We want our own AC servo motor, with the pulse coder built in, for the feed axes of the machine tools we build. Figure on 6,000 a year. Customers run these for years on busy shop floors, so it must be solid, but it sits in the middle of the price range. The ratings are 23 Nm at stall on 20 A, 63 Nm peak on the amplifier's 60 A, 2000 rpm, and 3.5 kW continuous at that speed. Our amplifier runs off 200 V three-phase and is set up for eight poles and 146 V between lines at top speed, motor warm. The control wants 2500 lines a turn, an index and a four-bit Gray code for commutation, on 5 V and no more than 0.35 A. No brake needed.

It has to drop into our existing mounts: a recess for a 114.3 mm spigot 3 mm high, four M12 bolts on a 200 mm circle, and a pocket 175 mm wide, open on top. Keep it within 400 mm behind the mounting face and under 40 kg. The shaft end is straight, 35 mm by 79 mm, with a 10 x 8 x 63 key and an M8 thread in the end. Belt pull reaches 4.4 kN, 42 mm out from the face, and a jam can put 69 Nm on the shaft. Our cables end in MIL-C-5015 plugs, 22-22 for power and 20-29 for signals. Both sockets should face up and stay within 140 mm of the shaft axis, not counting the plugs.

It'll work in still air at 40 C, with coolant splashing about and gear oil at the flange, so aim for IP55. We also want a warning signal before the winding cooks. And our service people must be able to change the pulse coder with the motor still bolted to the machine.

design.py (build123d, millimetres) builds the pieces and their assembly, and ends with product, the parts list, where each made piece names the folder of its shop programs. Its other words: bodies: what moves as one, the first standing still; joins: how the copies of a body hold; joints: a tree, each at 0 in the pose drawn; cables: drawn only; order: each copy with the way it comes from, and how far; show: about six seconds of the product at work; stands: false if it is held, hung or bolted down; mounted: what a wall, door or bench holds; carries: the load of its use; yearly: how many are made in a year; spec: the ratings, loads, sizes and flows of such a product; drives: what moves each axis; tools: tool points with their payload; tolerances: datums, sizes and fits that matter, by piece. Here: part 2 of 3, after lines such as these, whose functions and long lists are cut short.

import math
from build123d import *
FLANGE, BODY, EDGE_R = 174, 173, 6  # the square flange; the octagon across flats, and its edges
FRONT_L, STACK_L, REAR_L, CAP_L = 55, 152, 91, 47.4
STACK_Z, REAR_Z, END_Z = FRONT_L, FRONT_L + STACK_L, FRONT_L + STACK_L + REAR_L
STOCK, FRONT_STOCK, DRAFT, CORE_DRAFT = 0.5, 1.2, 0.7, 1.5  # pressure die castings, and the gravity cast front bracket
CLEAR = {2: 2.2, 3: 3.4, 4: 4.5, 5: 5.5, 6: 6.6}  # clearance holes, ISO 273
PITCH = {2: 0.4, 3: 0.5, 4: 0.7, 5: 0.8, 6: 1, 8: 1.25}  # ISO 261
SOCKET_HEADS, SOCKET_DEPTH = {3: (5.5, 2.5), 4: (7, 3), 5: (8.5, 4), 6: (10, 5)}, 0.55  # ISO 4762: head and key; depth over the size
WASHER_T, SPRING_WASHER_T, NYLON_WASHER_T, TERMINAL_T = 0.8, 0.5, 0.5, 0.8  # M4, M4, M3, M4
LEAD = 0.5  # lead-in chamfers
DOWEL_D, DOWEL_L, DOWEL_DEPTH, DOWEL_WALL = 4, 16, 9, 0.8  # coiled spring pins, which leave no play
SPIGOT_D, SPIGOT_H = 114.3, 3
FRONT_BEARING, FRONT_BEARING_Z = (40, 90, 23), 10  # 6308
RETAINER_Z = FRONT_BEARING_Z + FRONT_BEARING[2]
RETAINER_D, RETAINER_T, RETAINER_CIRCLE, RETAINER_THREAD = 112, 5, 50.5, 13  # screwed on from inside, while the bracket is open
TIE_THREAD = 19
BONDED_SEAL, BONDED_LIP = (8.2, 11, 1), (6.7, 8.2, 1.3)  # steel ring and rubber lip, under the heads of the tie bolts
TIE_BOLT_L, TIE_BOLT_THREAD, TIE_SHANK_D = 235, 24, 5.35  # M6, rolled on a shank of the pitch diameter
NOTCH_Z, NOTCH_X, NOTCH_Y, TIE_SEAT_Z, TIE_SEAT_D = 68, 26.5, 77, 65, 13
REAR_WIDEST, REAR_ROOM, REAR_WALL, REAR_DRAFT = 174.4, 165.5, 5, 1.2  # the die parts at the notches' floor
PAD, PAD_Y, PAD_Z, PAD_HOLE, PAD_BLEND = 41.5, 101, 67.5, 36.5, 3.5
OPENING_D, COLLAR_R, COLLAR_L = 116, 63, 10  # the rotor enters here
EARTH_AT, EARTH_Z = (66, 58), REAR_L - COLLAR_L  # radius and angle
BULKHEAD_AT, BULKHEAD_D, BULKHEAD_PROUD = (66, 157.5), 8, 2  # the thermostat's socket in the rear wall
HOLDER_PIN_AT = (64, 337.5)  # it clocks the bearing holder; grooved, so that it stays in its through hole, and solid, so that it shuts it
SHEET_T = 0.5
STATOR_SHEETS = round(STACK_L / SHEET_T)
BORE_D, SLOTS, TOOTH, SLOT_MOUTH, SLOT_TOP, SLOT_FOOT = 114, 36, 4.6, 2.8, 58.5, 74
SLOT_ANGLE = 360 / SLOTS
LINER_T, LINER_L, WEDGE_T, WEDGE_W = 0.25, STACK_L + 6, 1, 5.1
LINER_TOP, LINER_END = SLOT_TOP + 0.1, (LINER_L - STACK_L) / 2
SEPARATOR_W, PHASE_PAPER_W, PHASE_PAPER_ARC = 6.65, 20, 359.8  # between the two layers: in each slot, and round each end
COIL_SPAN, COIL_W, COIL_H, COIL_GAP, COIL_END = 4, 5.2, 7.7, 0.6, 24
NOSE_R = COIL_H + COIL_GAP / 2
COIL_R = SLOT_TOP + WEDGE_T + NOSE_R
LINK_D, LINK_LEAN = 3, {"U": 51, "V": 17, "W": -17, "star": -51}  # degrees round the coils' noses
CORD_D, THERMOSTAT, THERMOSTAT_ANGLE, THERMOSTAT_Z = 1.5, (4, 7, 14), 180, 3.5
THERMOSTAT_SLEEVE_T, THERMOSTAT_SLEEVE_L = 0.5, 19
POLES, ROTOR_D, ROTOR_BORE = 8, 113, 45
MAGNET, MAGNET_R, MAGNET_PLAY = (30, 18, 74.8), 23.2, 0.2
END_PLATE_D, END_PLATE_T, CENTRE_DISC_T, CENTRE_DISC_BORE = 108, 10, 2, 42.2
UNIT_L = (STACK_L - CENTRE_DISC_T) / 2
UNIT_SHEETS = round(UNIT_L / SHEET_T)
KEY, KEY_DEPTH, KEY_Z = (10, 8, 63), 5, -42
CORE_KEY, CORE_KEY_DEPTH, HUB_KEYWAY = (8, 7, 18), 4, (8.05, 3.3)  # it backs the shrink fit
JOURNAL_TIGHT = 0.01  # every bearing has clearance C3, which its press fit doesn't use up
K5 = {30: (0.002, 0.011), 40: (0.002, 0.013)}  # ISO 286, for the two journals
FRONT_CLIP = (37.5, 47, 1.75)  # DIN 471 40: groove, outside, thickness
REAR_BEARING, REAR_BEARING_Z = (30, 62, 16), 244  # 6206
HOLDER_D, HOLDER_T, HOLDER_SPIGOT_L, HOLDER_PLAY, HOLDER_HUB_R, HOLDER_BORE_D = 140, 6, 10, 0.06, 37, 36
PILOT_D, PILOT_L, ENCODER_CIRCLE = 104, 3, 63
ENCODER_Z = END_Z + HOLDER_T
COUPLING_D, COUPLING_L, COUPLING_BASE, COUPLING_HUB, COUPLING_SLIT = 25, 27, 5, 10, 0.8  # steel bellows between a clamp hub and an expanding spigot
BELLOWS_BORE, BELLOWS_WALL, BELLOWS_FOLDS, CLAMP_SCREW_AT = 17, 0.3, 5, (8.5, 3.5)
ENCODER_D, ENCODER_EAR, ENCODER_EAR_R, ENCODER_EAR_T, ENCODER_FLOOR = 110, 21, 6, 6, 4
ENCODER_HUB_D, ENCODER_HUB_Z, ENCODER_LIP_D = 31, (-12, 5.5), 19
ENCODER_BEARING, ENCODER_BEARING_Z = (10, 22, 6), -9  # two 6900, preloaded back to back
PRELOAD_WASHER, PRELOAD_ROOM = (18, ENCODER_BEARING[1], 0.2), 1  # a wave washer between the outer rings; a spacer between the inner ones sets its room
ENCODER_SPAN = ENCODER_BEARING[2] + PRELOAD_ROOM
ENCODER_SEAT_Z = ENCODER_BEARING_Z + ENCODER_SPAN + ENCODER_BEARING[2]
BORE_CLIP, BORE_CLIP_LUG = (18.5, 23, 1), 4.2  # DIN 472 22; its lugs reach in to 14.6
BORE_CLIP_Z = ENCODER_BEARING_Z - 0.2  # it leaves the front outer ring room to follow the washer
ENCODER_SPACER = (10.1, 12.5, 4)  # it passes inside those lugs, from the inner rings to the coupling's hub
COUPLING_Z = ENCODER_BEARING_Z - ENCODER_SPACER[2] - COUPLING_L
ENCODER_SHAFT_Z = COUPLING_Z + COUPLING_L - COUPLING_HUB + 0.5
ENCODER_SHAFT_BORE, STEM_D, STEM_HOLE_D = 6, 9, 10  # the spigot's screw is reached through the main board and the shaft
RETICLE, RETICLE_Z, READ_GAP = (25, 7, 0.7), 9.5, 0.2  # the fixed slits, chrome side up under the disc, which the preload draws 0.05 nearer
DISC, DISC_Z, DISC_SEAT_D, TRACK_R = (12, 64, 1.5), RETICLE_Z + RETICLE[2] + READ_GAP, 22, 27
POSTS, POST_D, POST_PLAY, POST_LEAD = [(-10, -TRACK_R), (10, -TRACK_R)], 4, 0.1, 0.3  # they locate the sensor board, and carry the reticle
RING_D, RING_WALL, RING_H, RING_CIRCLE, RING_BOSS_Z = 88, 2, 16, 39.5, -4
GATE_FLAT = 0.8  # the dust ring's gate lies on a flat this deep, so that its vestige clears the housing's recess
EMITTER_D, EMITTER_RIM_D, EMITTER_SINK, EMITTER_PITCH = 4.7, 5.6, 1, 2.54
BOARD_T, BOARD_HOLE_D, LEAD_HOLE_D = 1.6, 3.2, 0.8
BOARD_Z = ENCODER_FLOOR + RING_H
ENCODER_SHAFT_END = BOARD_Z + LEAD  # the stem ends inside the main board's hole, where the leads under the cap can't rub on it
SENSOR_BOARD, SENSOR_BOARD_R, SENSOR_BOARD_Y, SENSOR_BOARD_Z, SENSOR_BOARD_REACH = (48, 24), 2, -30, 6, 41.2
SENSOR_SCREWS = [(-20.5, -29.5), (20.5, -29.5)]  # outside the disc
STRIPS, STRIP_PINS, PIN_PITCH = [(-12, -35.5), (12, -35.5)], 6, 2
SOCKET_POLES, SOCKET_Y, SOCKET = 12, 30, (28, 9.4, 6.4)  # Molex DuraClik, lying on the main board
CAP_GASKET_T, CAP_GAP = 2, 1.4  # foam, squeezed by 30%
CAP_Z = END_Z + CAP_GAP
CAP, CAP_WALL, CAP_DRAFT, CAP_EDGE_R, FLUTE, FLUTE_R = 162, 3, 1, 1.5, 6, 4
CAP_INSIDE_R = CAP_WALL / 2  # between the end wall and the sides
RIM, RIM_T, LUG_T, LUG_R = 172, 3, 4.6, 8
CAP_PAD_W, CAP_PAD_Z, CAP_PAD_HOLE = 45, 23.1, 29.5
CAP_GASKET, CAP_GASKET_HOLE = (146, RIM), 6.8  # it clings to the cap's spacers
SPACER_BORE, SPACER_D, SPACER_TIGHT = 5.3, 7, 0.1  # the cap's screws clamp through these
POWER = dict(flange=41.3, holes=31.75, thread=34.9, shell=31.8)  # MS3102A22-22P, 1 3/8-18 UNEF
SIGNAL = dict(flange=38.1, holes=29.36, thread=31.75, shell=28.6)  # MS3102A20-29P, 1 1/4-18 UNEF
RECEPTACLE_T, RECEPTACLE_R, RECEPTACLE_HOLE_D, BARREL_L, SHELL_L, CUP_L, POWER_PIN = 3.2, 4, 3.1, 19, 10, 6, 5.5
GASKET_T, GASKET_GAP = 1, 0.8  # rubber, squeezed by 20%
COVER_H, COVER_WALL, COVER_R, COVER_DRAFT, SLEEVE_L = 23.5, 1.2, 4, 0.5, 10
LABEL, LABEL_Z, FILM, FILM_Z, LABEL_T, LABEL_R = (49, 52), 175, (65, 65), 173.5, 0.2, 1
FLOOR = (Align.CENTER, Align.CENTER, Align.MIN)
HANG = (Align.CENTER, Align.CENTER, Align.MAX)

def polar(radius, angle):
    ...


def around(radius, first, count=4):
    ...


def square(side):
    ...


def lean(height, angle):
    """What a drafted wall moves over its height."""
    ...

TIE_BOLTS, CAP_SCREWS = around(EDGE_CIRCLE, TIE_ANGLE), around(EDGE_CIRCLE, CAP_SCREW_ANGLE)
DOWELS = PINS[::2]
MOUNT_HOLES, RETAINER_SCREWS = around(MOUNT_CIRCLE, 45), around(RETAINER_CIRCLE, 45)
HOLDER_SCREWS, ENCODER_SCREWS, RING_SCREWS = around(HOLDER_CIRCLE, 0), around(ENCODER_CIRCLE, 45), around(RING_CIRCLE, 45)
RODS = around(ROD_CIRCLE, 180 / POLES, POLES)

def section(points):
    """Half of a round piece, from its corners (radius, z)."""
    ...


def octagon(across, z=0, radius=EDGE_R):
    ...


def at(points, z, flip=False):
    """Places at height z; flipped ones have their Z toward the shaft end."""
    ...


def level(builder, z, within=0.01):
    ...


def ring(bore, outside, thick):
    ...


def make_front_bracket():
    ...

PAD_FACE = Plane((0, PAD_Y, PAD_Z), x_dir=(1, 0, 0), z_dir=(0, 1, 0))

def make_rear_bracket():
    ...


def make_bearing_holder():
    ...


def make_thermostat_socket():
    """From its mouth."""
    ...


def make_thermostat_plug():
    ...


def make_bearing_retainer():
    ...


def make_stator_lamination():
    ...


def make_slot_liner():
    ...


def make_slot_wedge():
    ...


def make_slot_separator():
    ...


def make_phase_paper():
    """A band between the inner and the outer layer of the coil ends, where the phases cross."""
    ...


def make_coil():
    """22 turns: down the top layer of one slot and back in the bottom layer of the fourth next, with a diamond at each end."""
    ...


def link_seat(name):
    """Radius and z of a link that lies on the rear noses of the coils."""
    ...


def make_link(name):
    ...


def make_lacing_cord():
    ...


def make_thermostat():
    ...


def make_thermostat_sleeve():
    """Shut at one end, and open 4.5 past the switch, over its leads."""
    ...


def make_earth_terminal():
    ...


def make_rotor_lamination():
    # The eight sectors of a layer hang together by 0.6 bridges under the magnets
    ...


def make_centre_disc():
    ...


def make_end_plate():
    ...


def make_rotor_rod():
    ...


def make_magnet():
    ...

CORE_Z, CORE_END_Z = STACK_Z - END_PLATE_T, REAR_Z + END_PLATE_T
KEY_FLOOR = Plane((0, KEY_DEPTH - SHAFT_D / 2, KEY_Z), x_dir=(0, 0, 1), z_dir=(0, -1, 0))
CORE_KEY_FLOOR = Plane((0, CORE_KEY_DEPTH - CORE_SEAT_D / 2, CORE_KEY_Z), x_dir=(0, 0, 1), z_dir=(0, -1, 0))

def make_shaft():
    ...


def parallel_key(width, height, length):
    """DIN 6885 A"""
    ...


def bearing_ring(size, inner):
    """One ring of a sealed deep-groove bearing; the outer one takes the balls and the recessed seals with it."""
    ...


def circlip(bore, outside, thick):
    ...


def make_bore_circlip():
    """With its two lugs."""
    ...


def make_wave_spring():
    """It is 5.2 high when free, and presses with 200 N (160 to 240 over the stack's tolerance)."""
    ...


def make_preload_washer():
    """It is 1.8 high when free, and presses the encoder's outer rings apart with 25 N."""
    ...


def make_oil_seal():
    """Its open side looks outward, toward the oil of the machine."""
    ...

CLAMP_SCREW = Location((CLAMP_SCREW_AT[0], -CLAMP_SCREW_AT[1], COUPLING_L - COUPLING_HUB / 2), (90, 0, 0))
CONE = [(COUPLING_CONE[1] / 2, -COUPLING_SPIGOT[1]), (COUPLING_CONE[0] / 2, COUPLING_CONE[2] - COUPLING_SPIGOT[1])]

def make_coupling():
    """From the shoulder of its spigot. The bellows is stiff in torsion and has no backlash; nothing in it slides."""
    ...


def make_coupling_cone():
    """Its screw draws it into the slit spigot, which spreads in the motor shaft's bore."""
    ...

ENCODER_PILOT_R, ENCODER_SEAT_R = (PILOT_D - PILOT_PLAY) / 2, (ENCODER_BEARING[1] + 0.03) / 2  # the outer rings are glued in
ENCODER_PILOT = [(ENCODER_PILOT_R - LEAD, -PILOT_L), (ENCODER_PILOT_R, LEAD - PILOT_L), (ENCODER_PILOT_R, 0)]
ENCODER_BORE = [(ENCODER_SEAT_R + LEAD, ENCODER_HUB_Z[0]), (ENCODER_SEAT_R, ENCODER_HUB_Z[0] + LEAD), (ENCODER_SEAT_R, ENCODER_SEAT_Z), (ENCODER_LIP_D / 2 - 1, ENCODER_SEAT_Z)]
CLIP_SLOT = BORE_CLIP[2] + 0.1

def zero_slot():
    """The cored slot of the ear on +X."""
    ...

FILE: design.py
def encoder_casting():
    slot = zero_slot()
    (low, high), hub, recess = ENCODER_HUB_Z, ENCODER_HUB_D / 2, RING_D / 2 + 0.15
    with BuildPart() as casting:
        # Plate with four slotted ears, and the recess that takes the dust ring
        with BuildSketch(Plane.XY.offset(-STOCK)) as plate:
            Circle(ENCODER_D / 2)
            with PolarLocations(ENCODER_CIRCLE - 5, 4, 45):
                RectangleRounded(10 + 2 * ENCODER_EAR_R, ENCODER_EAR, ENCODER_EAR_R)
            fillet([v for v in plate.vertices() if abs(math.hypot(v.X, v.Y) - ENCODER_D / 2) < 0.01 and abs(v.Y) > 1], 3)
        extrude(amount=ENCODER_EAR_T + STOCK, taper=3)
        with PolarLocations(0, 4, 45):
            add(slot, mode=Mode.SUBTRACT)
        revolve(section([(0, ENCODER_FLOOR), (recess, ENCODER_FLOOR), (recess + 0.4, ENCODER_EAR_T), (0, ENCODER_EAR_T)]), Axis.Z, mode=Mode.SUBTRACT)
        # Pilot ring, hub and bosses
        revolve(section([(ENCODER_PILOT_R - 3.5, -STOCK), (ENCODER_PILOT_R - 3, -PILOT_L), (ENCODER_PILOT_R + 0.4, -PILOT_L), (ENCODER_PILOT_R + 0.6, -STOCK)]), Axis.Z)
        revolve(section([(0, low), (hub - 0.5, low), (hub, -2), (hub + 1.5, -STOCK), (hub, ENCODER_FLOOR), (hub - 1.5, high), (0, high)]), Axis.Z)
        with Locations(*at(RING_SCREWS, -STOCK, flip=True)):
            Cone(4, 3.6, -RING_BOSS_Z - STOCK, align=FLOOR)
        with Locations(*at(SENSOR_SCREWS, ENCODER_FLOOR)):
            Cone(2.7, 2.4, SENSOR_BOARD_Z + STOCK - ENCODER_FLOOR, align=FLOOR)
        with Locations(*at(POSTS, ENCODER_FLOOR)):
            Cone(POST_D / 2 + 0.9, POST_D / 2 + 0.4, RETICLE_Z + STOCK - ENCODER_FLOOR, align=FLOOR)
        revolve(section([(0, low), (ENCODER_SEAT_R - 0.25, low), (ENCODER_SEAT_R - 0.85, ENCODER_SEAT_Z - STOCK), (ENCODER_LIP_D / 2, ENCODER_SEAT_Z - STOCK),
                         (ENCODER_LIP_D / 2 + 0.3, high), (0, high)]), Axis.Z, mode=Mode.SUBTRACT)
    return casting.part


def make_encoder_housing():
    with BuildPart() as housing:
        add(encoder_casting())
        revolve(section([*ENCODER_PILOT, (ENCODER_D, 0), (ENCODER_D, -PILOT_L)]), Axis.Z, mode=Mode.SUBTRACT)
        revolve(section([(0, ENCODER_HUB_Z[0]), *ENCODER_BORE, (0, ENCODER_SEAT_Z)]), Axis.Z, mode=Mode.SUBTRACT)
        with Locations((0, 0, BORE_CLIP_Z)):
            Cylinder(BORE_CLIP[1] / 2, CLIP_SLOT, align=HANG, mode=Mode.SUBTRACT)
        # Faced bosses for the sensor board; the tops of the milled posts set the reticle's gap
        with Locations(*at(SENSOR_SCREWS + POSTS, SENSOR_BOARD_Z)):
            Cylinder(4, RETICLE_Z, align=FLOOR, mode=Mode.SUBTRACT)
        with Locations(*at(POSTS, SENSOR_BOARD_Z)):
            Cylinder(POST_D / 2, RETICLE_Z - SENSOR_BOARD_Z, align=FLOOR)
        chamfer(level(housing, RETICLE_Z), POST_LEAD)
        for places, d in ((RING_SCREWS, 3), (SENSOR_SCREWS, 2)):
            with Locations(*places):
                Cylinder(d / 2, 4 * SENSOR_BOARD_Z, mode=Mode.SUBTRACT)
    return housing.part


ENCODER_JOURNAL_R, DISC_PILOT_R = (ENCODER_BEARING[0] + JOURNAL_TIGHT) / 2, DISC[0] / 2 - 0.05  # the play lets the disc be centred by its tracks before the glue sets
ENCODER_SHAFT = [  # from the coupling to the disc's seat
    (ENCODER_JOURNAL_R - LEAD, ENCODER_SHAFT_Z), (ENCODER_JOURNAL_R, ENCODER_SHAFT_Z + LEAD), (ENCODER_JOURNAL_R, ENCODER_SEAT_Z), (6.5, ENCODER_SEAT_Z),
    (6.5, DISC_Z - 2.5), (DISC_SEAT_D / 2, DISC_Z - 2.5), (DISC_SEAT_D / 2, DISC_Z)]
DISC_PILOT = [  # from the stem's end to the disc's seat
    (STEM_D / 2 - LEAD, ENCODER_SHAFT_END), (STEM_D / 2, ENCODER_SHAFT_END - LEAD), (STEM_D / 2, DISC_Z + 3), (DISC_PILOT_R - LEAD, DISC_Z + 3),
    (DISC_PILOT_R, DISC_Z + 3 - LEAD), (DISC_PILOT_R, DISC_Z)]


def make_encoder_shaft():
    with BuildPart() as shaft:
        revolve(section([(0, ENCODER_SHAFT_Z), *ENCODER_SHAFT, *DISC_PILOT[::-1], (0, ENCODER_SHAFT_END)]), Axis.Z)
        with Locations((0, 0, ENCODER_SHAFT_Z)):
            Cylinder(ENCODER_SHAFT_BORE / 2, ENCODER_SHAFT_END - ENCODER_SHAFT_Z, align=FLOOR, mode=Mode.SUBTRACT)
    return shaft.part


def make_code_disc():
    return ring(*DISC)


def make_reticle():
    """Two windows for each track, in opposite phase: gratings for A and B, coded slits for the index, and plain slits for the commutation."""
    with BuildPart() as reticle:
        Box(*RETICLE, align=FLOOR)
    return reticle.part


def make_dust_ring():
    """It keeps dust off the disc, carries the main board, and holds the emitter over the tracks."""
    shelf, tube, inside = RING_H - RING_WALL, RING_H - 6, RING_D / 2 - RING_WALL
    with BuildPart() as holder:
        with BuildSketch():
            Circle(RING_D / 2)
            split(bisect_by=Plane.YZ.offset(GATE_FLAT - RING_D / 2))
        extrude(amount=RING_H, taper=0.6)
        with BuildSketch() as room:
            Circle(inside)
            with PolarLocations(RING_CIRCLE + 2, 4, 45):
                SlotCenterToCenter(4, 6.4, mode=Mode.SUBTRACT)
            fillet([v for v in room.vertices() if abs(math.hypot(v.X, v.Y) - inside) < 0.01 and abs(v.Y) > 1], 1)
            split(bisect_by=Plane.YZ.offset(GATE_FLAT - inside))
        extrude(amount=RING_H, taper=0.6, mode=Mode.SUBTRACT)
        with BuildSketch(Plane.XY.offset(shelf)):
            with Locations((0, -(TRACK_R + inside) / 2 + 2)):
                RectangleRounded(11, inside - TRACK_R + 6, 1)
        extrude(amount=RING_WALL, taper=1)
        with Locations((0, -TRACK_R, tube)):
            Cone(3.9, 4.1, shelf - tube, align=FLOOR)
            Cylinder(EMITTER_D / 2 + 0.05, RING_H, align=FLOOR, mode=Mode.SUBTRACT)
        with Locations((0, -TRACK_R, RING_H)):
            Cylinder(EMITTER_RIM_D / 2 + 0.1, EMITTER_SINK, align=HANG, mode=Mode.SUBTRACT)
        with Locations(*RING_SCREWS):
            Cone(CLEAR[3] / 2 + 0.15, CLEAR[3] / 2, RING_H, align=FLOOR, mode=Mode.SUBTRACT)
    return holder.part


EMITTER_LEADS = [(-EMITTER_PITCH / 2, 0), (EMITTER_PITCH / 2, 0)]


def make_emitter():
    """TO-18 can with a collimating lens, looking down from its rim."""
    with BuildPart() as led:
        Cylinder(EMITTER_D / 2, 6, align=HANG)
        fillet(led.edges().sort_by(Axis.Z)[0], 1.5)
        Cylinder(EMITTER_RIM_D / 2, EMITTER_SINK, align=FLOOR)
        with Locations(*at(EMITTER_LEADS, EMITTER_SINK)):
            Cylinder(0.3, BOARD_T + 1, align=FLOOR)
    return led.part


def pin_row(count):
    return [((k - (count - 1) / 2) * PIN_PITCH, 0) for k in range(count)]


STRIP_HOLES = [(x + dx, y) for x, y in STRIPS for dx, _ in pin_row(STRIP_PINS)]


def make_main_board():
    with BuildPart() as board:
        with BuildSketch():
            Circle(RING_D / 2)
            Circle(STEM_HOLE_D / 2, mode=Mode.SUBTRACT)
            with Locations(*RING_SCREWS):
                Circle(BOARD_HOLE_D / 2, mode=Mode.SUBTRACT)
            with Locations(*STRIP_HOLES, *[(x, -TRACK_R) for x, _ in EMITTER_LEADS]):
                Circle(LEAD_HOLE_D / 2, mode=Mode.SUBTRACT)
        extrude(amount=BOARD_T)
    return board.part


def sensor_outline():
    with BuildSketch() as outline:
        with Locations((0, SENSOR_BOARD_Y)):
            Rectangle(*SENSOR_BOARD)
        Circle(SENSOR_BOARD_REACH, mode=Mode.INTERSECT)
        fillet([v for v in outline.vertices() if abs(abs(v.X) - SENSOR_BOARD[0] / 2) < 0.01], SENSOR_BOARD_R)
    return outline.sketch


def make_sensor_board():
    with BuildPart() as board:
        with BuildSketch():
            add(sensor_outline())
            with Locations(*POSTS):
                Circle((POST_D + POST_PLAY) / 2, mode=Mode.SUBTRACT)
            with Locations(*SENSOR_SCREWS):
                Circle(CLEAR[2] / 2, mode=Mode.SUBTRACT)
            with Locations(*STRIP_HOLES):
                Circle(LEAD_HOLE_D / 2, mode=Mode.SUBTRACT)
        extrude(amount=BOARD_T)
    return board.part


def make_pin_strip():
    """A board stacker, standing on the sensor board."""
    span = BOARD_Z - SENSOR_BOARD_Z - BOARD_T
    with BuildPart() as strip:
        with Locations((0, 0, 0), (0, 0, span - 1.5)):
            Box(STRIP_PINS * PIN_PITCH, PIN_PITCH, 1.5, align=FLOOR)
        with Locations(*at(pin_row(STRIP_PINS), -BOARD_T - 0.7)):
            Cylinder(0.3, span + 2 * (BOARD_T + 0.7), align=FLOOR)
    return strip.part


PLUG_NOSE, PLUG_BACK = (SOCKET_POLES * PIN_PITCH + 1, 6.5, 4), 3


def plug_nose():
    """The part of the signal plug that is inside its socket, with the rib that keys it; the mouth is at y = 0 and looks along +Y."""
    width, length, height = PLUG_NOSE
    with BuildPart() as nose:
        with Locations((0, -length / 2, 0.8)):
            Box(*PLUG_NOSE, align=FLOOR)
        with Locations((width / 2 - 1, -length / 2, 0.8 + height)):
            Box(1, length, 0.7, align=FLOOR)
    return nose.part


def make_signal_socket():
    with BuildPart() as socket:
        Box(*SOCKET, align=(Align.CENTER, Align.MAX, Align.MIN))
        add(plug_nose(), mode=Mode.SUBTRACT)
    return socket.part


def make_signal_plug():
    with BuildPart() as plug:
        add(plug_nose())
        with Locations((0, PLUG_BACK / 2, 0.4)):
            Box(SOCKET[0] - 1, PLUG_BACK, SOCKET[2] - 0.4, align=FLOOR)
    return plug.part


# ---------------------------------------------------------------- cap, receptacles, covers

CAP_PAD_FACE = Plane((0, RIM / 2 - lean(CAP_PAD_Z, CAP_DRAFT), CAP_PAD_Z), x_dir=(1, 0, 0), z_dir=(0, *polar(1, CAP_DRAFT)))


def fluted(inset, height):
    """The cap's body, or the room inset from it by a wall: an octagon with a flute at each edge and the pad on top."""
    flat, flute = CAP / 2 - inset, FLUTE + inset / 3  # deeper inside, so that the gasket is pressed past the tie bolts' counterbores
    end = lean(flat - flute, 22.5) - flute
    with BuildPart() as body:
        with BuildSketch() as outline:
            Polygon(*[Vector(x, y).rotate(Axis.Z, 45 * k) for k in range(8) for x, y in ((end, flat), (-end, flat), (-end - flute, flat - flute))], align=None)
            fillet(outline.vertices(), FLUTE_R - inset / 3)
            with Locations((0, RIM / 2 - inset)):
                Rectangle(CAP_PAD_W - 2 * inset, 10, align=(Align.CENTER, Align.MAX))
            fillet(outline.vertices().group_by(Axis.Y)[-1], CAP_WALL - inset / 5)
        extrude(amount=height)
        draft([f for f in body.faces() if abs(f.normal_at().Z) < 0.5], Plane.XY, CAP_DRAFT)
    return body.part


def cap_holes():
    """What the side core forms: the receptacle's hole and its four screw holes."""
    with BuildPart() as holes:
        with BuildSketch(CAP_PAD_FACE):
            Circle(CAP_PAD_HOLE / 2)
            with Locations(*square(SIGNAL["holes"])):
                Circle(CLEAR[3] / 2)
        extrude(amount=CAP_WALL + 0.5, dir=(0, -1, 0))
    return holes.part


def make_cap():
    with BuildPart() as cap:
        add(fluted(0, CAP_L))
        # Rim, with a lug at each edge
        with BuildSketch():
            add(octagon(RIM))
            with Locations(*TIE_BOLTS, *CAP_SCREWS):
                Circle(LUG_R, mode=Mode.INTERSECT)
        extrude(amount=LUG_T, taper=CAP_DRAFT)
        extrude(octagon(RIM), amount=RIM_T, taper=CAP_DRAFT)
        fillet(cap.faces().sort_by(Axis.Z)[-1].edges(), CAP_EDGE_R)
        add(fluted(CAP_WALL, CAP_L - CAP_WALL), mode=Mode.SUBTRACT)
        fillet(level(cap, CAP_L - CAP_WALL), CAP_INSIDE_R)
        with Locations(*CAP_SCREWS):
            Cylinder((SPACER_D - SPACER_TIGHT) / 2, LUG_T, align=FLOOR, mode=Mode.SUBTRACT)
        add(cap_holes(), mode=Mode.SUBTRACT)
    return cap.part


def make_cap_gasket():
    with BuildPart() as gasket:
        with BuildSketch():
            add(octagon(CAP_GASKET[1]))
            Circle(CAP_GASKET[0] / 2, mode=Mode.SUBTRACT)
            with Locations(*CAP_SCREWS):
                Circle(CAP_GASKET_HOLE / 2, mode=Mode.SUBTRACT)
        extrude(amount=CAP_GASKET_T)
    return gasket.part


def receptacle_gasket(size):
    with BuildPart() as gasket:
        with BuildSketch():
            RectangleRounded(size["flange"], size["flange"], RECEPTACLE_R)
            Circle(size["shell"] / 2 + 0.1, mode=Mode.SUBTRACT)
            with Locations(*square(size["holes"])):
                Circle(RECEPTACLE_HOLE_D / 2, mode=Mode.SUBTRACT)
        extrude(amount=GASKET_T)
    return gasket.part


def make_power_gasket():
    return receptacle_gasket(POWER)


def make_signal_gasket():
    return receptacle_gasket(SIGNAL)


def receptacle(size, pins, pin_d):
    """A box receptacle, from the underside of its flange: barrel with its key, pins, rear shell and solder cups."""
    mouth, top = size["thread"] / 2 - 2, RECEPTACLE_T + BARREL_L
    with BuildPart() as shell:
        with BuildSketch():
            RectangleRounded(size["flange"], size["flange"], RECEPTACLE_R)
            with Locations(*square(size["holes"])):
                Circle(RECEPTACLE_HOLE_D / 2, mode=Mode.SUBTRACT)
        extrude(amount=RECEPTACLE_T)
        Cylinder(size["thread"] / 2, top, align=FLOOR)
        chamfer(shell.edges().sort_by(Axis.Z)[-1], 0.8)
        Cylinder(size["shell"] / 2, SHELL_L, align=HANG)
        with Locations((0, 0, RECEPTACLE_T + 2)):
            Cylinder(mouth, BARREL_L, align=FLOOR, mode=Mode.SUBTRACT)
        with Locations((0, -mouth + 0.5, RECEPTACLE_T + 2)):
            Box(1.8, 2.5, BARREL_L - 3, align=FLOOR)
        with Locations(*at(pins, -SHELL_L - CUP_L)):
            Cylinder(pin_d / 2, CUP_L + SHELL_L + top - 3, align=FLOOR)
    return shell.part


def make_power_receptacle():
    return receptacle(POWER, square(2 * POWER_PIN), 3.6)


def make_signal_receptacle():
    return receptacle(SIGNAL, [(0, 0), *around(4.6, 90, 5), *around(9.2, 90, 11)], 1.6)


def cover_width(size):
    return size["flange"] + 2 * COVER_WALL + 0.7


def dust_cover(size):
    """A square shipping cover, from its mouth; the sleeve inside grips the receptacle's thread."""
    width, roof, grip = cover_width(size), COVER_H - COVER_WALL, size["thread"] / 2 - 0.2
    with BuildPart() as cover:
        with BuildSketch():
            RectangleRounded(width, width, COVER_R)
        extrude(amount=COVER_H, taper=COVER_DRAFT)
        fillet(cover.faces().sort_by(Axis.Z)[-1].edges(), 2)
        with BuildSketch():
            RectangleRounded(width - 2 * COVER_WALL, width - 2 * COVER_WALL, COVER_R - COVER_WALL)
        extrude(amount=roof, taper=COVER_DRAFT, mode=Mode.SUBTRACT)
        fillet(level(cover, roof), 0.8)
        revolve(section([(grip, roof), (grip, roof - 3), (grip + 0.15, roof - SLEEVE_L + 0.5), (grip + 0.45, roof - SLEEVE_L), (grip + 1, roof - SLEEVE_L), (grip + 1.15, roof)]), Axis.Z)
    return cover.part


def make_power_cover():
    return dust_cover(POWER)


def make_signal_cover():
    return dust_cover(SIGNAL)


def sticker(size):
    with BuildPart() as label:
        with BuildSketch():
            RectangleRounded(*size, LABEL_R)
        extrude(amount=LABEL_T)
    return label.part


def make_nameplate():
    return sticker(LABEL)


def make_nameplate_film():
    return sticker(FILM)


# ---------------------------------------------------------------- screws

def cap_screw(size, length):
    """ISO 4762"""
    head, key = SOCKET_HEADS[size]
    edge = size / 10
    with BuildPart() as screw:
        revolve(section([(0, -length), (size / 2 - edge, -length), (size / 2, edge - length), (size / 2, 0), (head / 2, 0),
                         (head / 2, size - edge), (head / 2 - edge, size), (0, size)]), Axis.Z)
        with BuildSketch(Plane.XY.offset(size)):
            RegularPolygon(key / 2, 6, major_radius=False)
        extrude(amount=-SOCKET_DEPTH * size, mode=Mode.SUBTRACT)
    return screw.part


def make_tie_bolt():
    """Head and socket to ISO 4762 M6."""
    with BuildPart() as bolt:
        add(cap_screw(6, TIE_BOLT_L))
        with Locations((0, 0, TIE_BOLT_THREAD - TIE_BOLT_L)):
            add(ring(TIE_SHANK_D, 8, TIE_BOLT_L - TIE_BOLT_THREAD), mode=Mode.SUBTRACT)
    return bolt.part


def pan_screw(size, length):
    """ISO 7045"""
    head, high = {2: (4, 1.6), 3: (5.6, 2.4), 4: (8, 3.1)}[size]
    edge = size / 10
    with BuildPart() as screw:
        revolve(section([(0, -length), (size / 2 - edge, -length), (size / 2, edge - length), (size / 2, 0), (head / 2, 0), (head / 2, high), (0, high)]), Axis.Z)
        fillet(screw.edges().filter_by(GeomType.CIRCLE).sort_by(Axis.Z)[-1], 0.55 * high)
        with BuildSketch(Plane.XY.offset(high)):
            Rectangle(head / 2, head / 8)
            Rectangle(head / 8, head / 2)
        extrude(amount=-0.55 * high, mode=Mode.SUBTRACT)
    return screw.part


def make_nut():
    """ISO 10511 M3"""
    with BuildPart() as nut:
        with BuildSketch():
            RegularPolygon(5.5 / 2, 6, major_radius=False, rotation=30)
            Circle(3 / 2, mode=Mode.SUBTRACT)
        extrude(amount=2.4)
        revolve(section([(3 / 2, 2.4), (2.6, 2.4), (2.6, 3.5), (2.2, 4), (3 / 2, 4)]), Axis.Z)
    return nut.part


def pin(tight, wall=0):
    with BuildPart() as dowel:
        Cylinder((DOWEL_D + tight) / 2, DOWEL_L, align=FLOOR)
        chamfer(dowel.edges().filter_by(GeomType.CIRCLE), LEAD)
        if wall:
            Cylinder(DOWEL_D / 2 - wall, DOWEL_L, align=FLOOR, mode=Mode.SUBTRACT)
    return dowel.part


def make_dowel():
    """ISO 8750, as it sits in its hole."""
    return pin(0.04, DOWEL_WALL)


def make_holder_pin():
    """ISO 8741, as it sits in its hole, grooved half first."""
    return pin(0.04)


# ---------------------------------------------------------------- assembly

AXIS_Z = REAR_WIDEST / 2
MOTOR = Plane((0, 0, AXIS_Z), x_dir=(-1, 0, 0), z_dir=(0, 1, 0)).location
REAR, HOLDER, ENCODER, CAP_SEAT = (MOTOR * Pos(0, 0, z) for z in (REAR_Z, END_Z, ENCODER_Z, CAP_Z))
BOARD_TOP = ENCODER * Pos(0, 0, BOARD_Z + BOARD_T)
SOCKET_MOUTH, COUPLING = BOARD_TOP * Pos(0, SOCKET_Y + SOCKET[1] / 2), ENCODER * Pos(0, 0, COUPLING_Z)
BETWEEN_BEARINGS = ENCODER * Pos(0, 0, ENCODER_BEARING_Z + ENCODER_BEARING[2])
BULKHEAD = HOLDER * Pos(*polar(*BULKHEAD_AT), BULKHEAD_PROUD)
THERMOSTAT_SEAT = REAR * Rot(0, 0, THERMOSTAT_ANGLE) * Pos(COIL_R + NOSE_R + THERMOSTAT_SLEEVE_T + THERMOSTAT[0] / 2, 0, THERMOSTAT_Z)
POWER_PAD, SIGNAL_PAD = REAR * PAD_FACE.location, CAP_SEAT * CAP_PAD_FACE.location
POWER_SEAT, SIGNAL_SEAT = POWER_PAD * Pos(0, 0, GASKET_GAP), SIGNAL_PAD * Pos(0, 0, GASKET_GAP)
SQUEEZED = Pos(0, 0, (GASKET_GAP - GASKET_T) / 2)
COVER_ON = Pos(0, 0, RECEPTACLE_T + BARREL_L + COVER_WALL - COVER_H)
EARTH = REAR * Location((*polar(*EARTH_AT), EARTH_Z), EARTH_AT[1] - 90) * Rot(180, 0, 0)
TOP_FLAT = MOTOR * Plane((0, BODY / 2, 0), x_dir=(1, 0, 0), z_dir=(0, 1, 0)).location
SLOT_PLACES = [MOTOR * Rot(0, 0, k * SLOT_ANGLE) for k in range(SLOTS)]
UNITS_Z = (STACK_Z, STACK_Z + UNIT_L + CENTRE_DISC_T)

if __name__ == "__main__":
    stator_sheet, rotor_sheet = make_stator_lamination(), make_rotor_lamination()
    liner, wedge, coil, cord = make_slot_liner(), make_slot_wedge(), make_coil(), make_lacing_cord()
    separator, phase_paper = make_slot_separator(), make_phase_paper()
    end_plate, rod, magnet, dowel, nut, strip = make_end_plate(), make_rotor_rod(), make_magnet(), make_dowel(), make_nut(), make_pin_strip()
    small_inner, small_outer = bearing_ring(ENCODER_BEARING, True), bearing_ring(ENCODER_BEARING, False)
    tie_bolt, m5x16, m4x12 = make_tie_bolt(), cap_screw(5, 16), cap_screw(4, 12)
    m3x25, m3x12, m3x10, m2x6 = pan_screw(3, 25), pan_screw(3, 12), pan_screw(3, 10), pan_screw(2, 6)
    m6_seal, m6_lip, spacer = ring(*BONDED_SEAL), ring(*BONDED_LIP), ring(SPACER_BORE, SPACER_D, CAP_GAP + LUG_T)
    washer, nylon_washer = ring(4.3, 9, WASHER_T), ring(3.2, 7, NYLON_WASHER_T)
    assembly = Compound(children=[
        MOTOR * make_front_bracket(),  # Front bracket-1
        REAR * make_rear_bracket(),  # Rear bracket-1

        *[MOTOR * Pos(0, 0, STACK_Z + k * SHEET_T) * stator_sheet for k in range(STATOR_SHEETS)],  # Stator lamination
        *[place * Pos(0, 0, STACK_Z - LINER_END) * liner for place in SLOT_PLACES],  # Slot liner
        *[place * Location((SLOT_TOP, 0, STACK_Z + STACK_L / 2), (0, 90, 90)) * wedge for place in SLOT_PLACES],  # Slot wedge
        *[place * Location((COIL_R - LINER_T / 2, 0, STACK_Z + STACK_L / 2), (0, 90, 90)) * separator for place in SLOT_PLACES],  # Slot separator
        *[MOTOR * Pos(0, 0, z) * Rot(0, 0, SLOT_ANGLE / 2) * phase_paper for z in (STACK_Z - LINER_END - PHASE_PAPER_W, REAR_Z + LINER_END)],  # Phase paper
        *[place * Pos(0, 0, STACK_Z + STACK_L / 2) * coil for place in SLOT_PLACES],  # Coil
        MOTOR * Pos(0, 0, link_seat("U")[1]) * make_link("U"),  # Phase link U-1
        MOTOR * Pos(0, 0, link_seat("V")[1]) * make_link("V"),  # Phase link V-1
        MOTOR * Pos(0, 0, link_seat("W")[1]) * make_link("W"),  # Phase link W-1
        MOTOR * Pos(0, 0, link_seat("star")[1]) * make_link("star"),  # Star link-1
        *[MOTOR * Pos(0, 0, z) * cord for z in (STACK_Z - COIL_END, REAR_Z + COIL_END)],  # Lacing cord
        THERMOSTAT_SEAT * make_thermostat(),  # Thermostat-1
        THERMOSTAT_SEAT * make_thermostat_sleeve(),  # Thermostat sleeve-1
        *[MOTOR * place * dowel for place in at(DOWELS, STACK_Z - DOWEL_DEPTH) + at(DOWELS, REAR_Z + DOWEL_DEPTH, flip=True)],  # Dowel
        HOLDER * Pos(*polar(*HOLDER_PIN_AT), -COLLAR_L) * make_holder_pin(),  # Holder pin-1
        *[REAR * place * m6_seal for place in at(TIE_BOLTS, TIE_SEAT_Z)],  # Tie bolt seal
        *[REAR * place * m6_lip for place in at(TIE_BOLTS, TIE_SEAT_Z + (BONDED_SEAL[2] - BONDED_LIP[2]) / 2)],  # Tie bolt seal lip
        *[REAR * place * tie_bolt for place in at(TIE_BOLTS, TIE_SEAT_Z + BONDED_SEAL[2])],  # Tie bolt
        EARTH * make_earth_terminal(),  # Earth terminal-1
        EARTH * Pos(0, 0, TERMINAL_T) * ring(4.3, 9, SPRING_WASHER_T),  # Earth spring washer-1
        EARTH * Pos(0, 0, TERMINAL_T + SPRING_WASHER_T) * pan_screw(4, 8),  # Earth screw-1
        MOTOR * make_shaft(),  # Shaft-1
        MOTOR * KEY_FLOOR.location * parallel_key(*KEY),  # Key-1
        MOTOR * CORE_KEY_FLOOR.location * parallel_key(*CORE_KEY),  # Core key-1
        *[MOTOR * Location((0, 0, z), -90) * end_plate for z in (CORE_Z, REAR_Z)],  # End plate
        *[MOTOR * place * rod for place in at(RODS, CORE_Z)],  # Rotor rod
        *[MOTOR * Pos(0, 0, z + k * SHEET_T) * rotor_sheet for z in UNITS_Z for k in range(UNIT_SHEETS)],  # Rotor lamination
        MOTOR * Pos(0, 0, STACK_Z + UNIT_L) * make_centre_disc(),  # Centre disc-1
        *[MOTOR * Rot(0, 0, k * 360 / POLES) * Pos(MAGNET_R + MAGNET[0] / 2, 0, z) * magnet for z in UNITS_Z for k in range(POLES)],  # Magnet
        MOTOR * Pos(0, 0, FRONT_BEARING_Z) * bearing_ring(FRONT_BEARING, True),  # Front bearing inner-1
        MOTOR * Pos(0, 0, FRONT_BEARING_Z) * bearing_ring(FRONT_BEARING, False),  # Front bearing outer-1
        MOTOR * Pos(0, 0, FRONT_BEARING_Z - FRONT_CLIP[2]) * circlip(*FRONT_CLIP),  # Front circlip-1
        MOTOR * Pos(0, 0, RETAINER_Z) * make_bearing_retainer(),  # Bearing retainer-1
        *[MOTOR * place * m5x16 for place in at(RETAINER_SCREWS, RETAINER_Z + RETAINER_T)],  # Retainer screw
        MOTOR * Pos(0, 0, -SPIGOT_H) * make_oil_seal(),  # Oil seal-1
        MOTOR * Pos(0, 0, REAR_BEARING_Z) * bearing_ring(REAR_BEARING, True),  # Rear bearing inner-1
        MOTOR * Pos(0, 0, REAR_BEARING_Z) * bearing_ring(REAR_BEARING, False),  # Rear bearing outer-1
        MOTOR * Pos(0, 0, REAR_BEARING_Z + REAR_BEARING[2]) * make_wave_spring(),  # Wave spring-1
        HOLDER * make_bearing_holder(),  # Bearing holder-1
        *[HOLDER * place * m5x16 for place in at(HOLDER_SCREWS, HOLDER_T)],  # Holder screw
        COUPLING * make_coupling(),  # Coupling-1
        COUPLING * make_coupling_cone(),  # Coupling cone-1
        COUPLING * Pos(0, 0, COUPLING_BASE) * cap_screw(3, 20),  # Coupling screw-1
        COUPLING * CLAMP_SCREW * cap_screw(3, 10),  # Coupling clamp screw-1
        ENCODER * make_encoder_housing(),  # Encoder housing-1
        ENCODER * make_encoder_shaft(),  # Encoder shaft-1
        *[ENCODER * Pos(0, 0, ENCODER_BEARING_Z + k * ENCODER_SPAN) * small_inner for k in (0, 1)],  # Encoder bearing inner
        *[ENCODER * Pos(0, 0, ENCODER_BEARING_Z + k * ENCODER_SPAN) * small_outer for k in (0, 1)],  # Encoder bearing outer
        BETWEEN_BEARINGS * ring(*ENCODER_SPACER[:2], PRELOAD_ROOM),  # Encoder bearing spacer-1
        BETWEEN_BEARINGS * make_preload_washer(),  # Encoder wave washer-1
        ENCODER * Pos(0, 0, ENCODER_BEARING_Z - ENCODER_SPACER[2]) * ring(*ENCODER_SPACER),  # Encoder spacer-1
        ENCODER * Pos(0, 0, BORE_CLIP_Z - BORE_CLIP[2]) * make_bore_circlip(),  # Encoder bore circlip-1
        ENCODER * Pos(0, 0, DISC_Z) * make_code_disc(),  # Code disc-1
        ENCODER * Pos(0, -TRACK_R, RETICLE_Z) * make_reticle(),  # Reticle-1
        ENCODER * Pos(0, 0, SENSOR_BOARD_Z) * make_sensor_board(),  # Sensor board-1
        *[ENCODER * place * m2x6 for place in at(SENSOR_SCREWS, SENSOR_BOARD_Z + BOARD_T)],  # Sensor board screw
        *[ENCODER * place * strip for place in at(STRIPS, SENSOR_BOARD_Z + BOARD_T)],  # Pin strip
        ENCODER * Pos(0, 0, ENCODER_FLOOR) * make_dust_ring(),  # Dust ring-1
        ENCODER * Pos(0, -TRACK_R, BOARD_Z - EMITTER_SINK) * make_emitter(),  # Emitter-1
        ENCODER * Pos(0, 0, BOARD_Z) * make_main_board(),  # Main board-1
        *[BOARD_TOP * place * m3x25 for place in at(RING_SCREWS, 0)],  # Main board screw
        SOCKET_MOUTH * make_signal_socket(),  # Signal socket-1
        SOCKET_MOUTH * make_signal_plug(),  # Signal plug-1
        BULKHEAD * make_thermostat_socket(),  # Thermostat socket-1
        BULKHEAD * make_thermostat_plug(),  # Thermostat plug-1
        *[ENCODER * place * washer for place in at(ENCODER_SCREWS, ENCODER_EAR_T)],  # Encoder washer
        *[ENCODER * place * m4x12 for place in at(ENCODER_SCREWS, ENCODER_EAR_T + WASHER_T)],  # Encoder screw
        HOLDER * Pos(0, 0, (CAP_GAP - CAP_GASKET_T) / 2) * make_cap_gasket(),  # Cap gasket-1
        CAP_SEAT * make_cap(),  # Cap-1
        *[HOLDER * place * spacer for place in at(CAP_SCREWS, 0)],  # Cap spacer
        *[CAP_SEAT * place * m5x16 for place in at(CAP_SCREWS, LUG_T)],  # Cap screw
        POWER_PAD * SQUEEZED * make_power_gasket(),  # Power gasket-1
        POWER_SEAT * make_power_receptacle(),  # Power receptacle-1
        SIGNAL_PAD * SQUEEZED * make_signal_gasket(),  # Signal gasket-1
        SIGNAL_SEAT * make_signal_receptacle(),  # Signal receptacle-1
        *[POWER_SEAT * place * m3x10 for place in at(square(POWER["holes"]), RECEPTACLE_T)],  # Power receptacle screw
        *[SIGNAL_SEAT * place * nylon_washer for place in at(square(SIGNAL["holes"]), RECEPTACLE_T)],  # Sealing washer
        *[SIGNAL_SEAT * place * m3x12 for place in at(square(SIGNAL["holes"]), RECEPTACLE_T + NYLON_WASHER_T)],  # Signal receptacle screw
        *[SIGNAL_PAD * place * nut for place in at(square(SIGNAL["holes"]), -CAP_WALL, flip=True)],  # Receptacle nut
        POWER_SEAT * COVER_ON * make_power_cover(),  # Power dust cover-1
        SIGNAL_SEAT * COVER_ON * make_signal_cover(),  # Signal dust cover-1
        TOP_FLAT * Pos(0, -FILM_Z) * make_nameplate_film(),  # Nameplate film-1
        TOP_FLAT * Pos(0, -LABEL_Z, LABEL_T) * make_nameplate(),  # Nameplate-1
    ])


def point(place, x=0, y=0, z=0):
    return [round(v, 2) for v in (place * Pos(x, y, z)).position]


def heading(place, x, y, z):
    return [round(v, 3) for v in (place * Pos(x, y, z)).position - place.position]


def via(place, spot, way):
    return ["frame", point(place, *spot), heading(place, *way)]


def copies(name, count, first=1):
    return [f"{name}-{k}" for k in range(first, first + count)]


def made(folder, material, finish, **more):
    return {"folder": folder, "material": material, "finish": finish, **more}


def bought(name, material, finish, grams, **more):
    return {"bought": name, "material": material, "finish": finish, "grams": grams, **more}


def put(names, way=None, travel=0, **more):
    return {"put": [names] if isinstance(names, str) else names, **({"from": way, "travel": travel} if way else {}), **more}


def journal(bearing, z):
    """The band k5, counted from the journal as drawn."""
    bore, _, width = bearing
    return {"at": [(bore + JOURNAL_TIGHT) / 2, 0, z + width / 2], "size": [round(limit - JOURNAL_TIGHT, 3) for limit in K5[bore]]}


def stacked(sheets):
    return [put(sheets[0]), *[put(sheet, BEHIND, 2 * SHEET_T) for sheet in sheets[1:]]]


BEHIND, AHEAD, ABOVE, BELOW = [0, 1, 0], [0, -1, 0], [0, 0, 1], [0, 0, -1]
OUT_OF_CAP, INTO_CAP = heading(SIGNAL_PAD, 0, 0, 1), heading(SIGNAL_PAD, 0, 0, -1)
STATOR, ROTOR = copies("Stator lamination", STATOR_SHEETS), copies("Rotor lamination", 2 * UNIT_SHEETS)
CORE = [*ROTOR[:UNIT_SHEETS], "Centre disc-1", *ROTOR[UNIT_SHEETS:]]
LINERS, SEPARATORS, WEDGES, COILS = (copies(name, SLOTS) for name in ("Slot liner", "Slot separator", "Slot wedge", "Coil"))
LINKS = ["Phase link U-1", "Phase link V-1", "Phase link W-1", "Star link-1"]
BLACK, LINK_WIRE = "#1b1c20 paint", "copper wire 2.5 mm2 in glass sleeving, class F"
LAMINATE = "NMN laminate, aramid paper on both faces of polyester film, class F (155 C), IEC 60626"
COUPLING_UNIT = "bellows coupling 25 x 27, clamp hub 10, expanding spigot 12 x 14, 2 Nm, 120 C"
SEAL_UNIT = "bonded sealing washer 6.7 x 11 x 1, steel and NBR"
FRONT_UNIT, REAR_UNIT = "ball bearing 6308-2RS C3 40 x 90 x 23", "ball bearing 6206-2RS C3 30 x 62 x 16"


def round_by(radius, angle, z, way):
    """A point of a cable that runs round the axis; way is +1 toward greater angles."""
    return via(MOTOR, (*polar(radius, angle), z), (*polar(way, angle + 90), 0))


def cup(seat, x=0, y=0):
    return via(seat, (x, y, -SHELL_L - CUP_L), (0, 0, -1))


def phase_lead(name, x, y, radius):
    """From a solder cup to that phase's link, in a hairpin that lets the receptacle be drawn out and soldered."""
    side, (link_r, link_z), start = (-1 if x > 0 else 1), link_seat(name), REAR_Z + PAD_Z - y
    end = link_z + LINK_D / 2 + 9.3
    return {"d": 3, "finish": {"U": "red", "V": "white", "W": "black"}[name] + " plastic", "through": [
        cup(POWER_SEAT, x, y), round_by(radius, 90 + 22 * side, start, side),
        via(MOTOR, (*polar(radius, 90 + (22 + math.degrees((start - end) / 2 / radius)) * side), (start + end) / 2), (0, 0, -1)),
        round_by(radius, 90 + 22 * side, end, -side), via(MOTOR, (*polar(link_r, 90 + 13.5 * side), link_z + LINK_D / 2), (0, 0, -1))]}


product = {
    "name": "AC servo motor with pulse coder, 23 Nm, 2000 rpm",
    "yearly": 6000,
    "pieces": {
        "Front bracket": made("front_bracket", "aluminium A356", BLACK, threads=[
            {"male": False, "d": 6, "pitch": 1, "from": [x, y, FRONT_L], "to": [x, y, FRONT_L - TIE_THREAD]} for x, y in TIE_BOLTS]),
        "Rear bracket": made("rear_bracket", "aluminium A380", BLACK),
        "Bearing holder": made("bearing_holder", "aluminium A380", "aluminium"),
        "Bearing retainer": made("bearing_retainer", "mild steel S235", "zinc steel"),
        "Stator lamination": made("stator_lamination", "electrical steel M400-50A", BLACK, inside="steel"),
        "Slot liner": made("slot_liner", "PET", "#e9e2c8 plastic", stock=LAMINATE),
        "Slot separator": made("slot_separator", "PET", "#e9e2c8 plastic", stock=LAMINATE),
        "Slot wedge": made("slot_wedge", "PET", "#e9e2c8 plastic", stock=LAMINATE),
        "Phase paper": made("phase_paper", "PET", "#e9e2c8 plastic", stock=LAMINATE),
        "Coil": bought("enamelled copper winding wire 1.25 mm, grade 2, class F, 22 turns", "copper", "copper", 121),
        "Phase link U": bought(LINK_WIRE, "copper", "red plastic", 12),
        "Phase link V": bought(LINK_WIRE, "copper", "white plastic", 11),
        "Phase link W": bought(LINK_WIRE, "copper", "black plastic", 10),
        "Star link": bought(LINK_WIRE, "copper", "yellow plastic", 10),
        "Lacing cord": bought("polyester lacing cord 1.5 mm", "fabric", "white plastic", 1),
        # The switch's own cap and the sleeve are two insulations between the winding and the signal circuit
        "Thermostat": bought("bimetal thermostat in an insulating cap, 2 kV, with double-insulated leads, opens at 140 C, 250 V 2.5 A", "steel", "steel", 2),
        "Thermostat sleeve": bought("coated glass sleeving 6 x 0.5, 4 kV, class F, one end shut", "fabric", "#e9e2c8 plastic", 0.3),
        "Earth terminal": bought("crimp ring terminal M4, 2.5 mm2", "copper", "tin", 1),
        "Shaft": made("shaft", "steel C45", "steel"),
        "Key": bought("parallel key DIN 6885 A 10 x 8 x 63", "steel C45", "steel", 38),
        "Core key": bought("parallel key DIN 6885 A 8 x 7 x 18", "steel C45", "steel", 7),
        "End plate": made("end_plate", "stainless steel 304", "stainless steel"),
        "Centre disc": made("centre_disc", "stainless steel 304", "stainless steel"),
        "Rotor rod": made("rotor_rod", "steel C45", "steel"),
        "Rotor lamination": made("rotor_lamination", "electrical steel M400-50A", "steel"),
        "Magnet": bought("ferrite magnet block Y33H, 74.8 x 30 x 18", "ferrite", "dark grey paint", 198),
        "Front bearing inner": bought(FRONT_UNIT, "bearing steel 100Cr6", "steel", 190),
        "Front bearing outer": bought(FRONT_UNIT, "bearing steel 100Cr6", "steel", 440),
        "Rear bearing inner": bought(REAR_UNIT, "bearing steel 100Cr6", "steel", 65),
        "Rear bearing outer": bought(REAR_UNIT, "bearing steel 100Cr6", "steel", 135),
        "Front circlip": bought("circlip DIN 471 40 x 1.75", "spring steel", "blackened steel", 6, flexible=True),
        "Wave spring": bought("gap-type wave spring washer 52 x 62 x 0.6, clings in a 62 bore, 4 waves, free height 5.2, 200 N", "spring steel", "blackened steel", 4, flexible=True),
        "Oil seal": bought("radial shaft seal DIN 3760 A 35 x 55 x 8 NBR", "rubber NBR", "black rubber", 17, flexible=True),
        "Coupling": bought(COUPLING_UNIT, "stainless steel 304", "stainless steel", 36, threads=[
            {"male": False, "d": 3, "pitch": PITCH[3], "from": point(CLAMP_SCREW, z=-CLAMP_SCREW_AT[1] - COUPLING_SLIT / 2), "to": point(CLAMP_SCREW, z=-12)}]),
        "Coupling cone": bought(COUPLING_UNIT, "stainless steel 304", "stainless steel", 3, threads=[
            {"male": False, "d": 3, "pitch": PITCH[3], "from": [0, 0, CONE[1][1]], "to": [0, 0, CONE[0][1]]}]),
        "Coupling screw": {"bought": "ISO4762 M3x20"},
        "Coupling clamp screw": {"bought": "ISO4762 M3x10"},
        "Encoder housing": made("encoder_housing", "aluminium A380", "aluminium"),
        "Encoder shaft": made("encoder_shaft", "stainless steel 303", "stainless steel"),
        "Encoder bearing inner": {"bought": "BEARING 6900"},
        "Encoder bearing outer": {"bought": "BEARING 6900"},
        "Encoder bearing spacer": bought("bearing inner ring spacer 10 x 12.5 x 1, ground", "steel", "steel", 0.3),
        "Encoder wave washer": bought("gap-type wave spring washer 18 x 22 x 0.2, 4 waves, free height 1.8, 25 N", "spring steel", "blackened steel", 0.2, flexible=True),
        "Encoder spacer": bought("bearing inner ring spacer 10 x 12.5 x 4, ground", "steel", "steel", 1.3),
        "Encoder bore circlip": bought("circlip DIN 472 22 x 1", "spring steel", "blackened steel", 1.1, flexible=True),
        "Code disc": bought("chrome on glass code disc 64 x 12 x 1.5, 2500 lines, index, 4 Gray tracks", "glass", "clear", 12),
        "Reticle": bought("chrome on glass reticle 25 x 7 x 0.7, matched to the code disc", "glass", "clear", 0.3),
        "Dust ring": made("dust_ring", "PBT-GF30", "black plastic"),
        "Emitter": bought("infrared encoder LED TO-18 with collimating lens, 850 nm, 1.5 V 50 mA, 125 C", "steel", "steel", 0.4),
        "Main board": made("main_board", "FR4", "green plastic"),
        "Sensor board": made("sensor_board", "FR4", "green plastic"),
        "Pin strip": bought("board stacker 1 x 6, pitch 2, 12.4 high, 125 C", "brass", "gold", 0.6),
        "Signal socket": bought("Molex DuraClik 502352-1200 socket, 12 poles, 3 A, 125 C", "PA6", "white plastic", 1.5),
        "Signal plug": bought("Molex DuraClik ISL plug, 12 poles, 3 A, 125 C", "PA6", "white plastic", 1.5),
        "Thermostat socket": bought("snap-in panel socket for an 8 hole, keyed, 2 poles, 250 V 3 A, 125 C", "PA6", "white plastic", 1),
        "Thermostat plug": bought("keyed plug, 2 poles, 250 V 3 A, 125 C", "PA6", "white plastic", 1),
        "Cap": made("cap", "PBT-GF30", "#d8353f plastic"),
        "Cap spacer": bought("knurled compression limiter 5.3 x 7 x 6, brass", "brass", "brass", 0.8),
        "Cap gasket": made("cap_gasket", "foam", "black rubber"),  # closed-cell nitrile
        "Power gasket": made("power_gasket", "rubber NBR", "black rubber"),
        "Signal gasket": made("signal_gasket", "rubber NBR", "black rubber"),
        "Power receptacle": bought("receptacle MS3102A22-22P, 4 pins, 500 V 46 A", "aluminium", "#33362f paint", 55),
        "Signal receptacle": bought("receptacle MS3102A20-29P, 17 pins, 13 A", "aluminium", "#33362f paint", 42),
        "Power dust cover": made("power_dust_cover", "LDPE", "#dfe2ea plastic", flexible=True),
        "Signal dust cover": made("signal_dust_cover", "LDPE", "#dfe2ea plastic", flexible=True),
        "Nameplate": made("nameplate", "PET", "#f2e50c plastic"),
        "Nameplate film": made("nameplate_film", "PET", "clear"),
        "Tie bolt": made("tie_bolt", "bolt steel 23MnB4", "blackened steel",
                         threads=[{"male": True, "d": 6, "pitch": 1, "from": [0, 0, TIE_BOLT_THREAD - TIE_BOLT_L], "to": [0, 0, -TIE_BOLT_L]}]),
        "Tie bolt seal": bought(SEAL_UNIT, "steel", "zinc steel", 0.33),
        "Tie bolt seal lip": bought(SEAL_UNIT, "rubber NBR", "black rubber", 0.03),
        "Dowel": bought(f"coiled spring pin ISO 8750 {DOWEL_D} x {DOWEL_L}", "spring steel", "steel", 1),
        "Holder pin": bought(f"grooved pin ISO 8741 {DOWEL_D} x {DOWEL_L}", "steel", "steel", 1.6),
        # Tie bolts, and screws without a spring washer or lock nut, go in with thread locker, which is not listed as a join
        "Retainer screw": {"bought": "ISO4762 M5x16"},
        "Holder screw": {"bought": "ISO4762 M5x16"},
        "Cap screw": {"bought": "ISO4762 M5x16", "finish": "#8a7d5c paint"},
        "Encoder screw": {"bought": "ISO4762 M4x12"},
        "Encoder washer": {"bought": "ISO7089 M4"},
        "Earth spring washer": {"bought": "DIN137 M4"},
        "Earth screw": {"bought": "ISO7045 M4x8"},
        "Main board screw": {"bought": "ISO7045 M3x25"},
        "Sensor board screw": {"bought": "ISO7045 M2x6"},
        "Power receptacle screw": {"bought": "ISO7045 M3x10"},
        "Signal receptacle screw": {"bought": "ISO7045 M3x12"},
        "Sealing washer": {"bought": "NYLON M3"},
        "Receptacle nut": {"bought": "ISO10511 M3"},
    },
    "bodies": {
        "frame": ["Front bracket-1"],
        "rotor": ["Shaft-1", "Key-1", "Core key-1", *copies("End plate", 2), *copies("Rotor rod", POLES), *CORE, *copies("Magnet", 2 * POLES), "Front bearing inner-1", "Front circlip-1",
                  "Rear bearing inner-1", "Coupling-1", "Coupling cone-1", "Coupling screw-1", "Coupling clamp screw-1", "Encoder shaft-1", *copies("Encoder bearing inner", 2),
                  "Encoder bearing spacer-1", "Encoder spacer-1", "Code disc-1"],
    },
    "joins": [
        # Two flush laser seams along the side flats tie every sheet to the next, and so earth it. They lie four poles apart, and link no flux
        *[[a, b, "weld"] for a, b in zip(STATOR, STATOR[1:])],
        # The impregnating varnish seals the stack, and bonds insulation and coils
        *[[liner, STATOR[0], "glue"] for liner in LINERS],
        *[[separator, liner, "glue"] for separator, liner in zip(SEPARATORS, LINERS)],
        *[[paper, "Coil-1", "glue"] for paper in copies("Phase paper", 2)],
        *[[wedge, piece, "glue"] for wedge, *both in zip(WEDGES, LINERS, COILS) for piece in both],
        *[[link, coil, "solder"] for link, coil in zip(LINKS, ("Coil-1", "Coil-4", "Coil-7", "Coil-10"))],
        *[[cord, "Coil-1", "tie"] for cord in copies("Lacing cord", 2)],
        ["Thermostat-1", "Thermostat sleeve-1", "glue"],
        ["Thermostat sleeve-1", f"Coil-{THERMOSTAT_ANGLE * SLOTS // 360 - COIL_SPAN + 1}", "glue"],
        # The spring pins press on the bare edges of 14 sheets and on the bare holes of the brackets: they carry the earth across both seams.
        *[[dowel, piece, "press"] for dowel in copies("Dowel", 2) for piece in ("Front bracket-1", STATOR[0])],
        *[[dowel, piece, "press"] for dowel in copies("Dowel", 2, 3) for piece in ("Rear bracket-1", STATOR[-1])],
        ["Holder pin-1", "Rear bracket-1", "press"],
        # Both seams are closed on a bead of flexible, oil-proof flange sealant (150 C), laid all round the land and round each pin and bolt
        ["Front bracket-1", STATOR[0], "glue"],
        ["Rear bracket-1", STATOR[-1], "glue"],
        # The rotor core is pressed together, impregnated with class H resin, and shrunk on
        *[[rod, plate, "press"] for rod in copies("Rotor rod", POLES) for plate in copies("End plate", 2)],
        *[[a, b, "glue"] for a, b in zip(["End plate-1", *CORE], CORE)],
        *[[magnet, ROTOR[UNIT_SHEETS // 2], "glue"] for magnet in copies("Magnet", POLES)],
        *[[magnet, ROTOR[-UNIT_SHEETS // 2], "glue"] for magnet in copies("Magnet", POLES, POLES + 1)],
        *[[piece, "Shaft-1", "press"] for piece in ("End plate-1", "End plate-2", "Key-1", "Core key-1", "Front bearing inner-1", "Rear bearing inner-1")],
        ["Front circlip-1", "Shaft-1", "snap"],
        ["Oil seal-1", "Front bracket-1", "press"],
        ["Wave spring-1", "Bearing holder-1", "snap"],
        # The socket's tight body shuts its hole, and its latches take the plug's push
        ["Thermostat socket-1", "Rear bracket-1", "press"],
        ["Thermostat socket-1", "Rear bracket-1", "snap"],
        ["Coupling-1", "Shaft-1", "clamp"],
        ["Coupling-1", "Encoder shaft-1", "clamp"],
        *[[inner, "Encoder shaft-1", "press"] for inner in copies("Encoder bearing inner", 2)],
        # The outer rings are bonded with epoxy, cured at 80 C; the front one sets last, in line with the shaft and under the wave washer's preload
        *[[outer, "Encoder housing-1", "glue"] for outer in copies("Encoder bearing outer", 2)],
        ["Encoder bore circlip-1", "Encoder housing-1", "snap"],
        # Disc and reticle are each centred on the bearings' axis under a microscope, within 0.01, and fixed by UV glue
        ["Code disc-1", "Encoder shaft-1", "glue"],
        ["Reticle-1", "Encoder housing-1", "glue"],
        *[[strip, board, "solder"] for strip in copies("Pin strip", 2) for board in ("Sensor board-1", "Main board-1")],
        *[[part, "Main board-1", "solder"] for part in ("Emitter-1", "Signal socket-1")],
        *[[spacer, "Cap-1", "press"] for spacer in copies("Cap spacer", 4)],
        # The plugs hold by their friction locks, and come off by hand
        ["Signal plug-1", "Signal socket-1", "press"],
        ["Thermostat plug-1", "Thermostat socket-1", "press"],
        ["Power dust cover-1", "Power receptacle-1", "press"],
        ["Signal dust cover-1", "Signal receptacle-1", "press"],
        ["Nameplate film-1", STATOR[round((FILM_Z - STACK_Z) / SHEET_T)], "glue"],
        ["Nameplate-1", "Nameplate film-1", "glue"],
    ],
    "joints": [{"name": "shaft", "type": "hinge", "on": "frame", "moves": "rotor", "at": point(MOTOR, z=FRONT_BEARING_Z), "axis": BEHIND}],
    # Rated warm, with the magnets at 100 C (0.345 T): 66 turns in series and 2.29 mWb a pole give 146 V at 2000 rpm, 23.9 Nm at 20 A, and 64 Nm at the amplifier's 60 A,
    # where the teeth saturate. A phase has 0.118 ohm cold, and the winding loses 200 W at 20 A. With cold magnets it gives a fifth more torque, and 178 V.
    "drives": [{"joint": "shaft", "by": ["Coil-1", "Magnet-1"], "rated": 23, "peak": 63, "speed": 12000, "brake": False}],
    "tools": [{"on": "Shaft-1", "at": point(MOTOR, z=KEY_Z), "payload_kg": 450}],
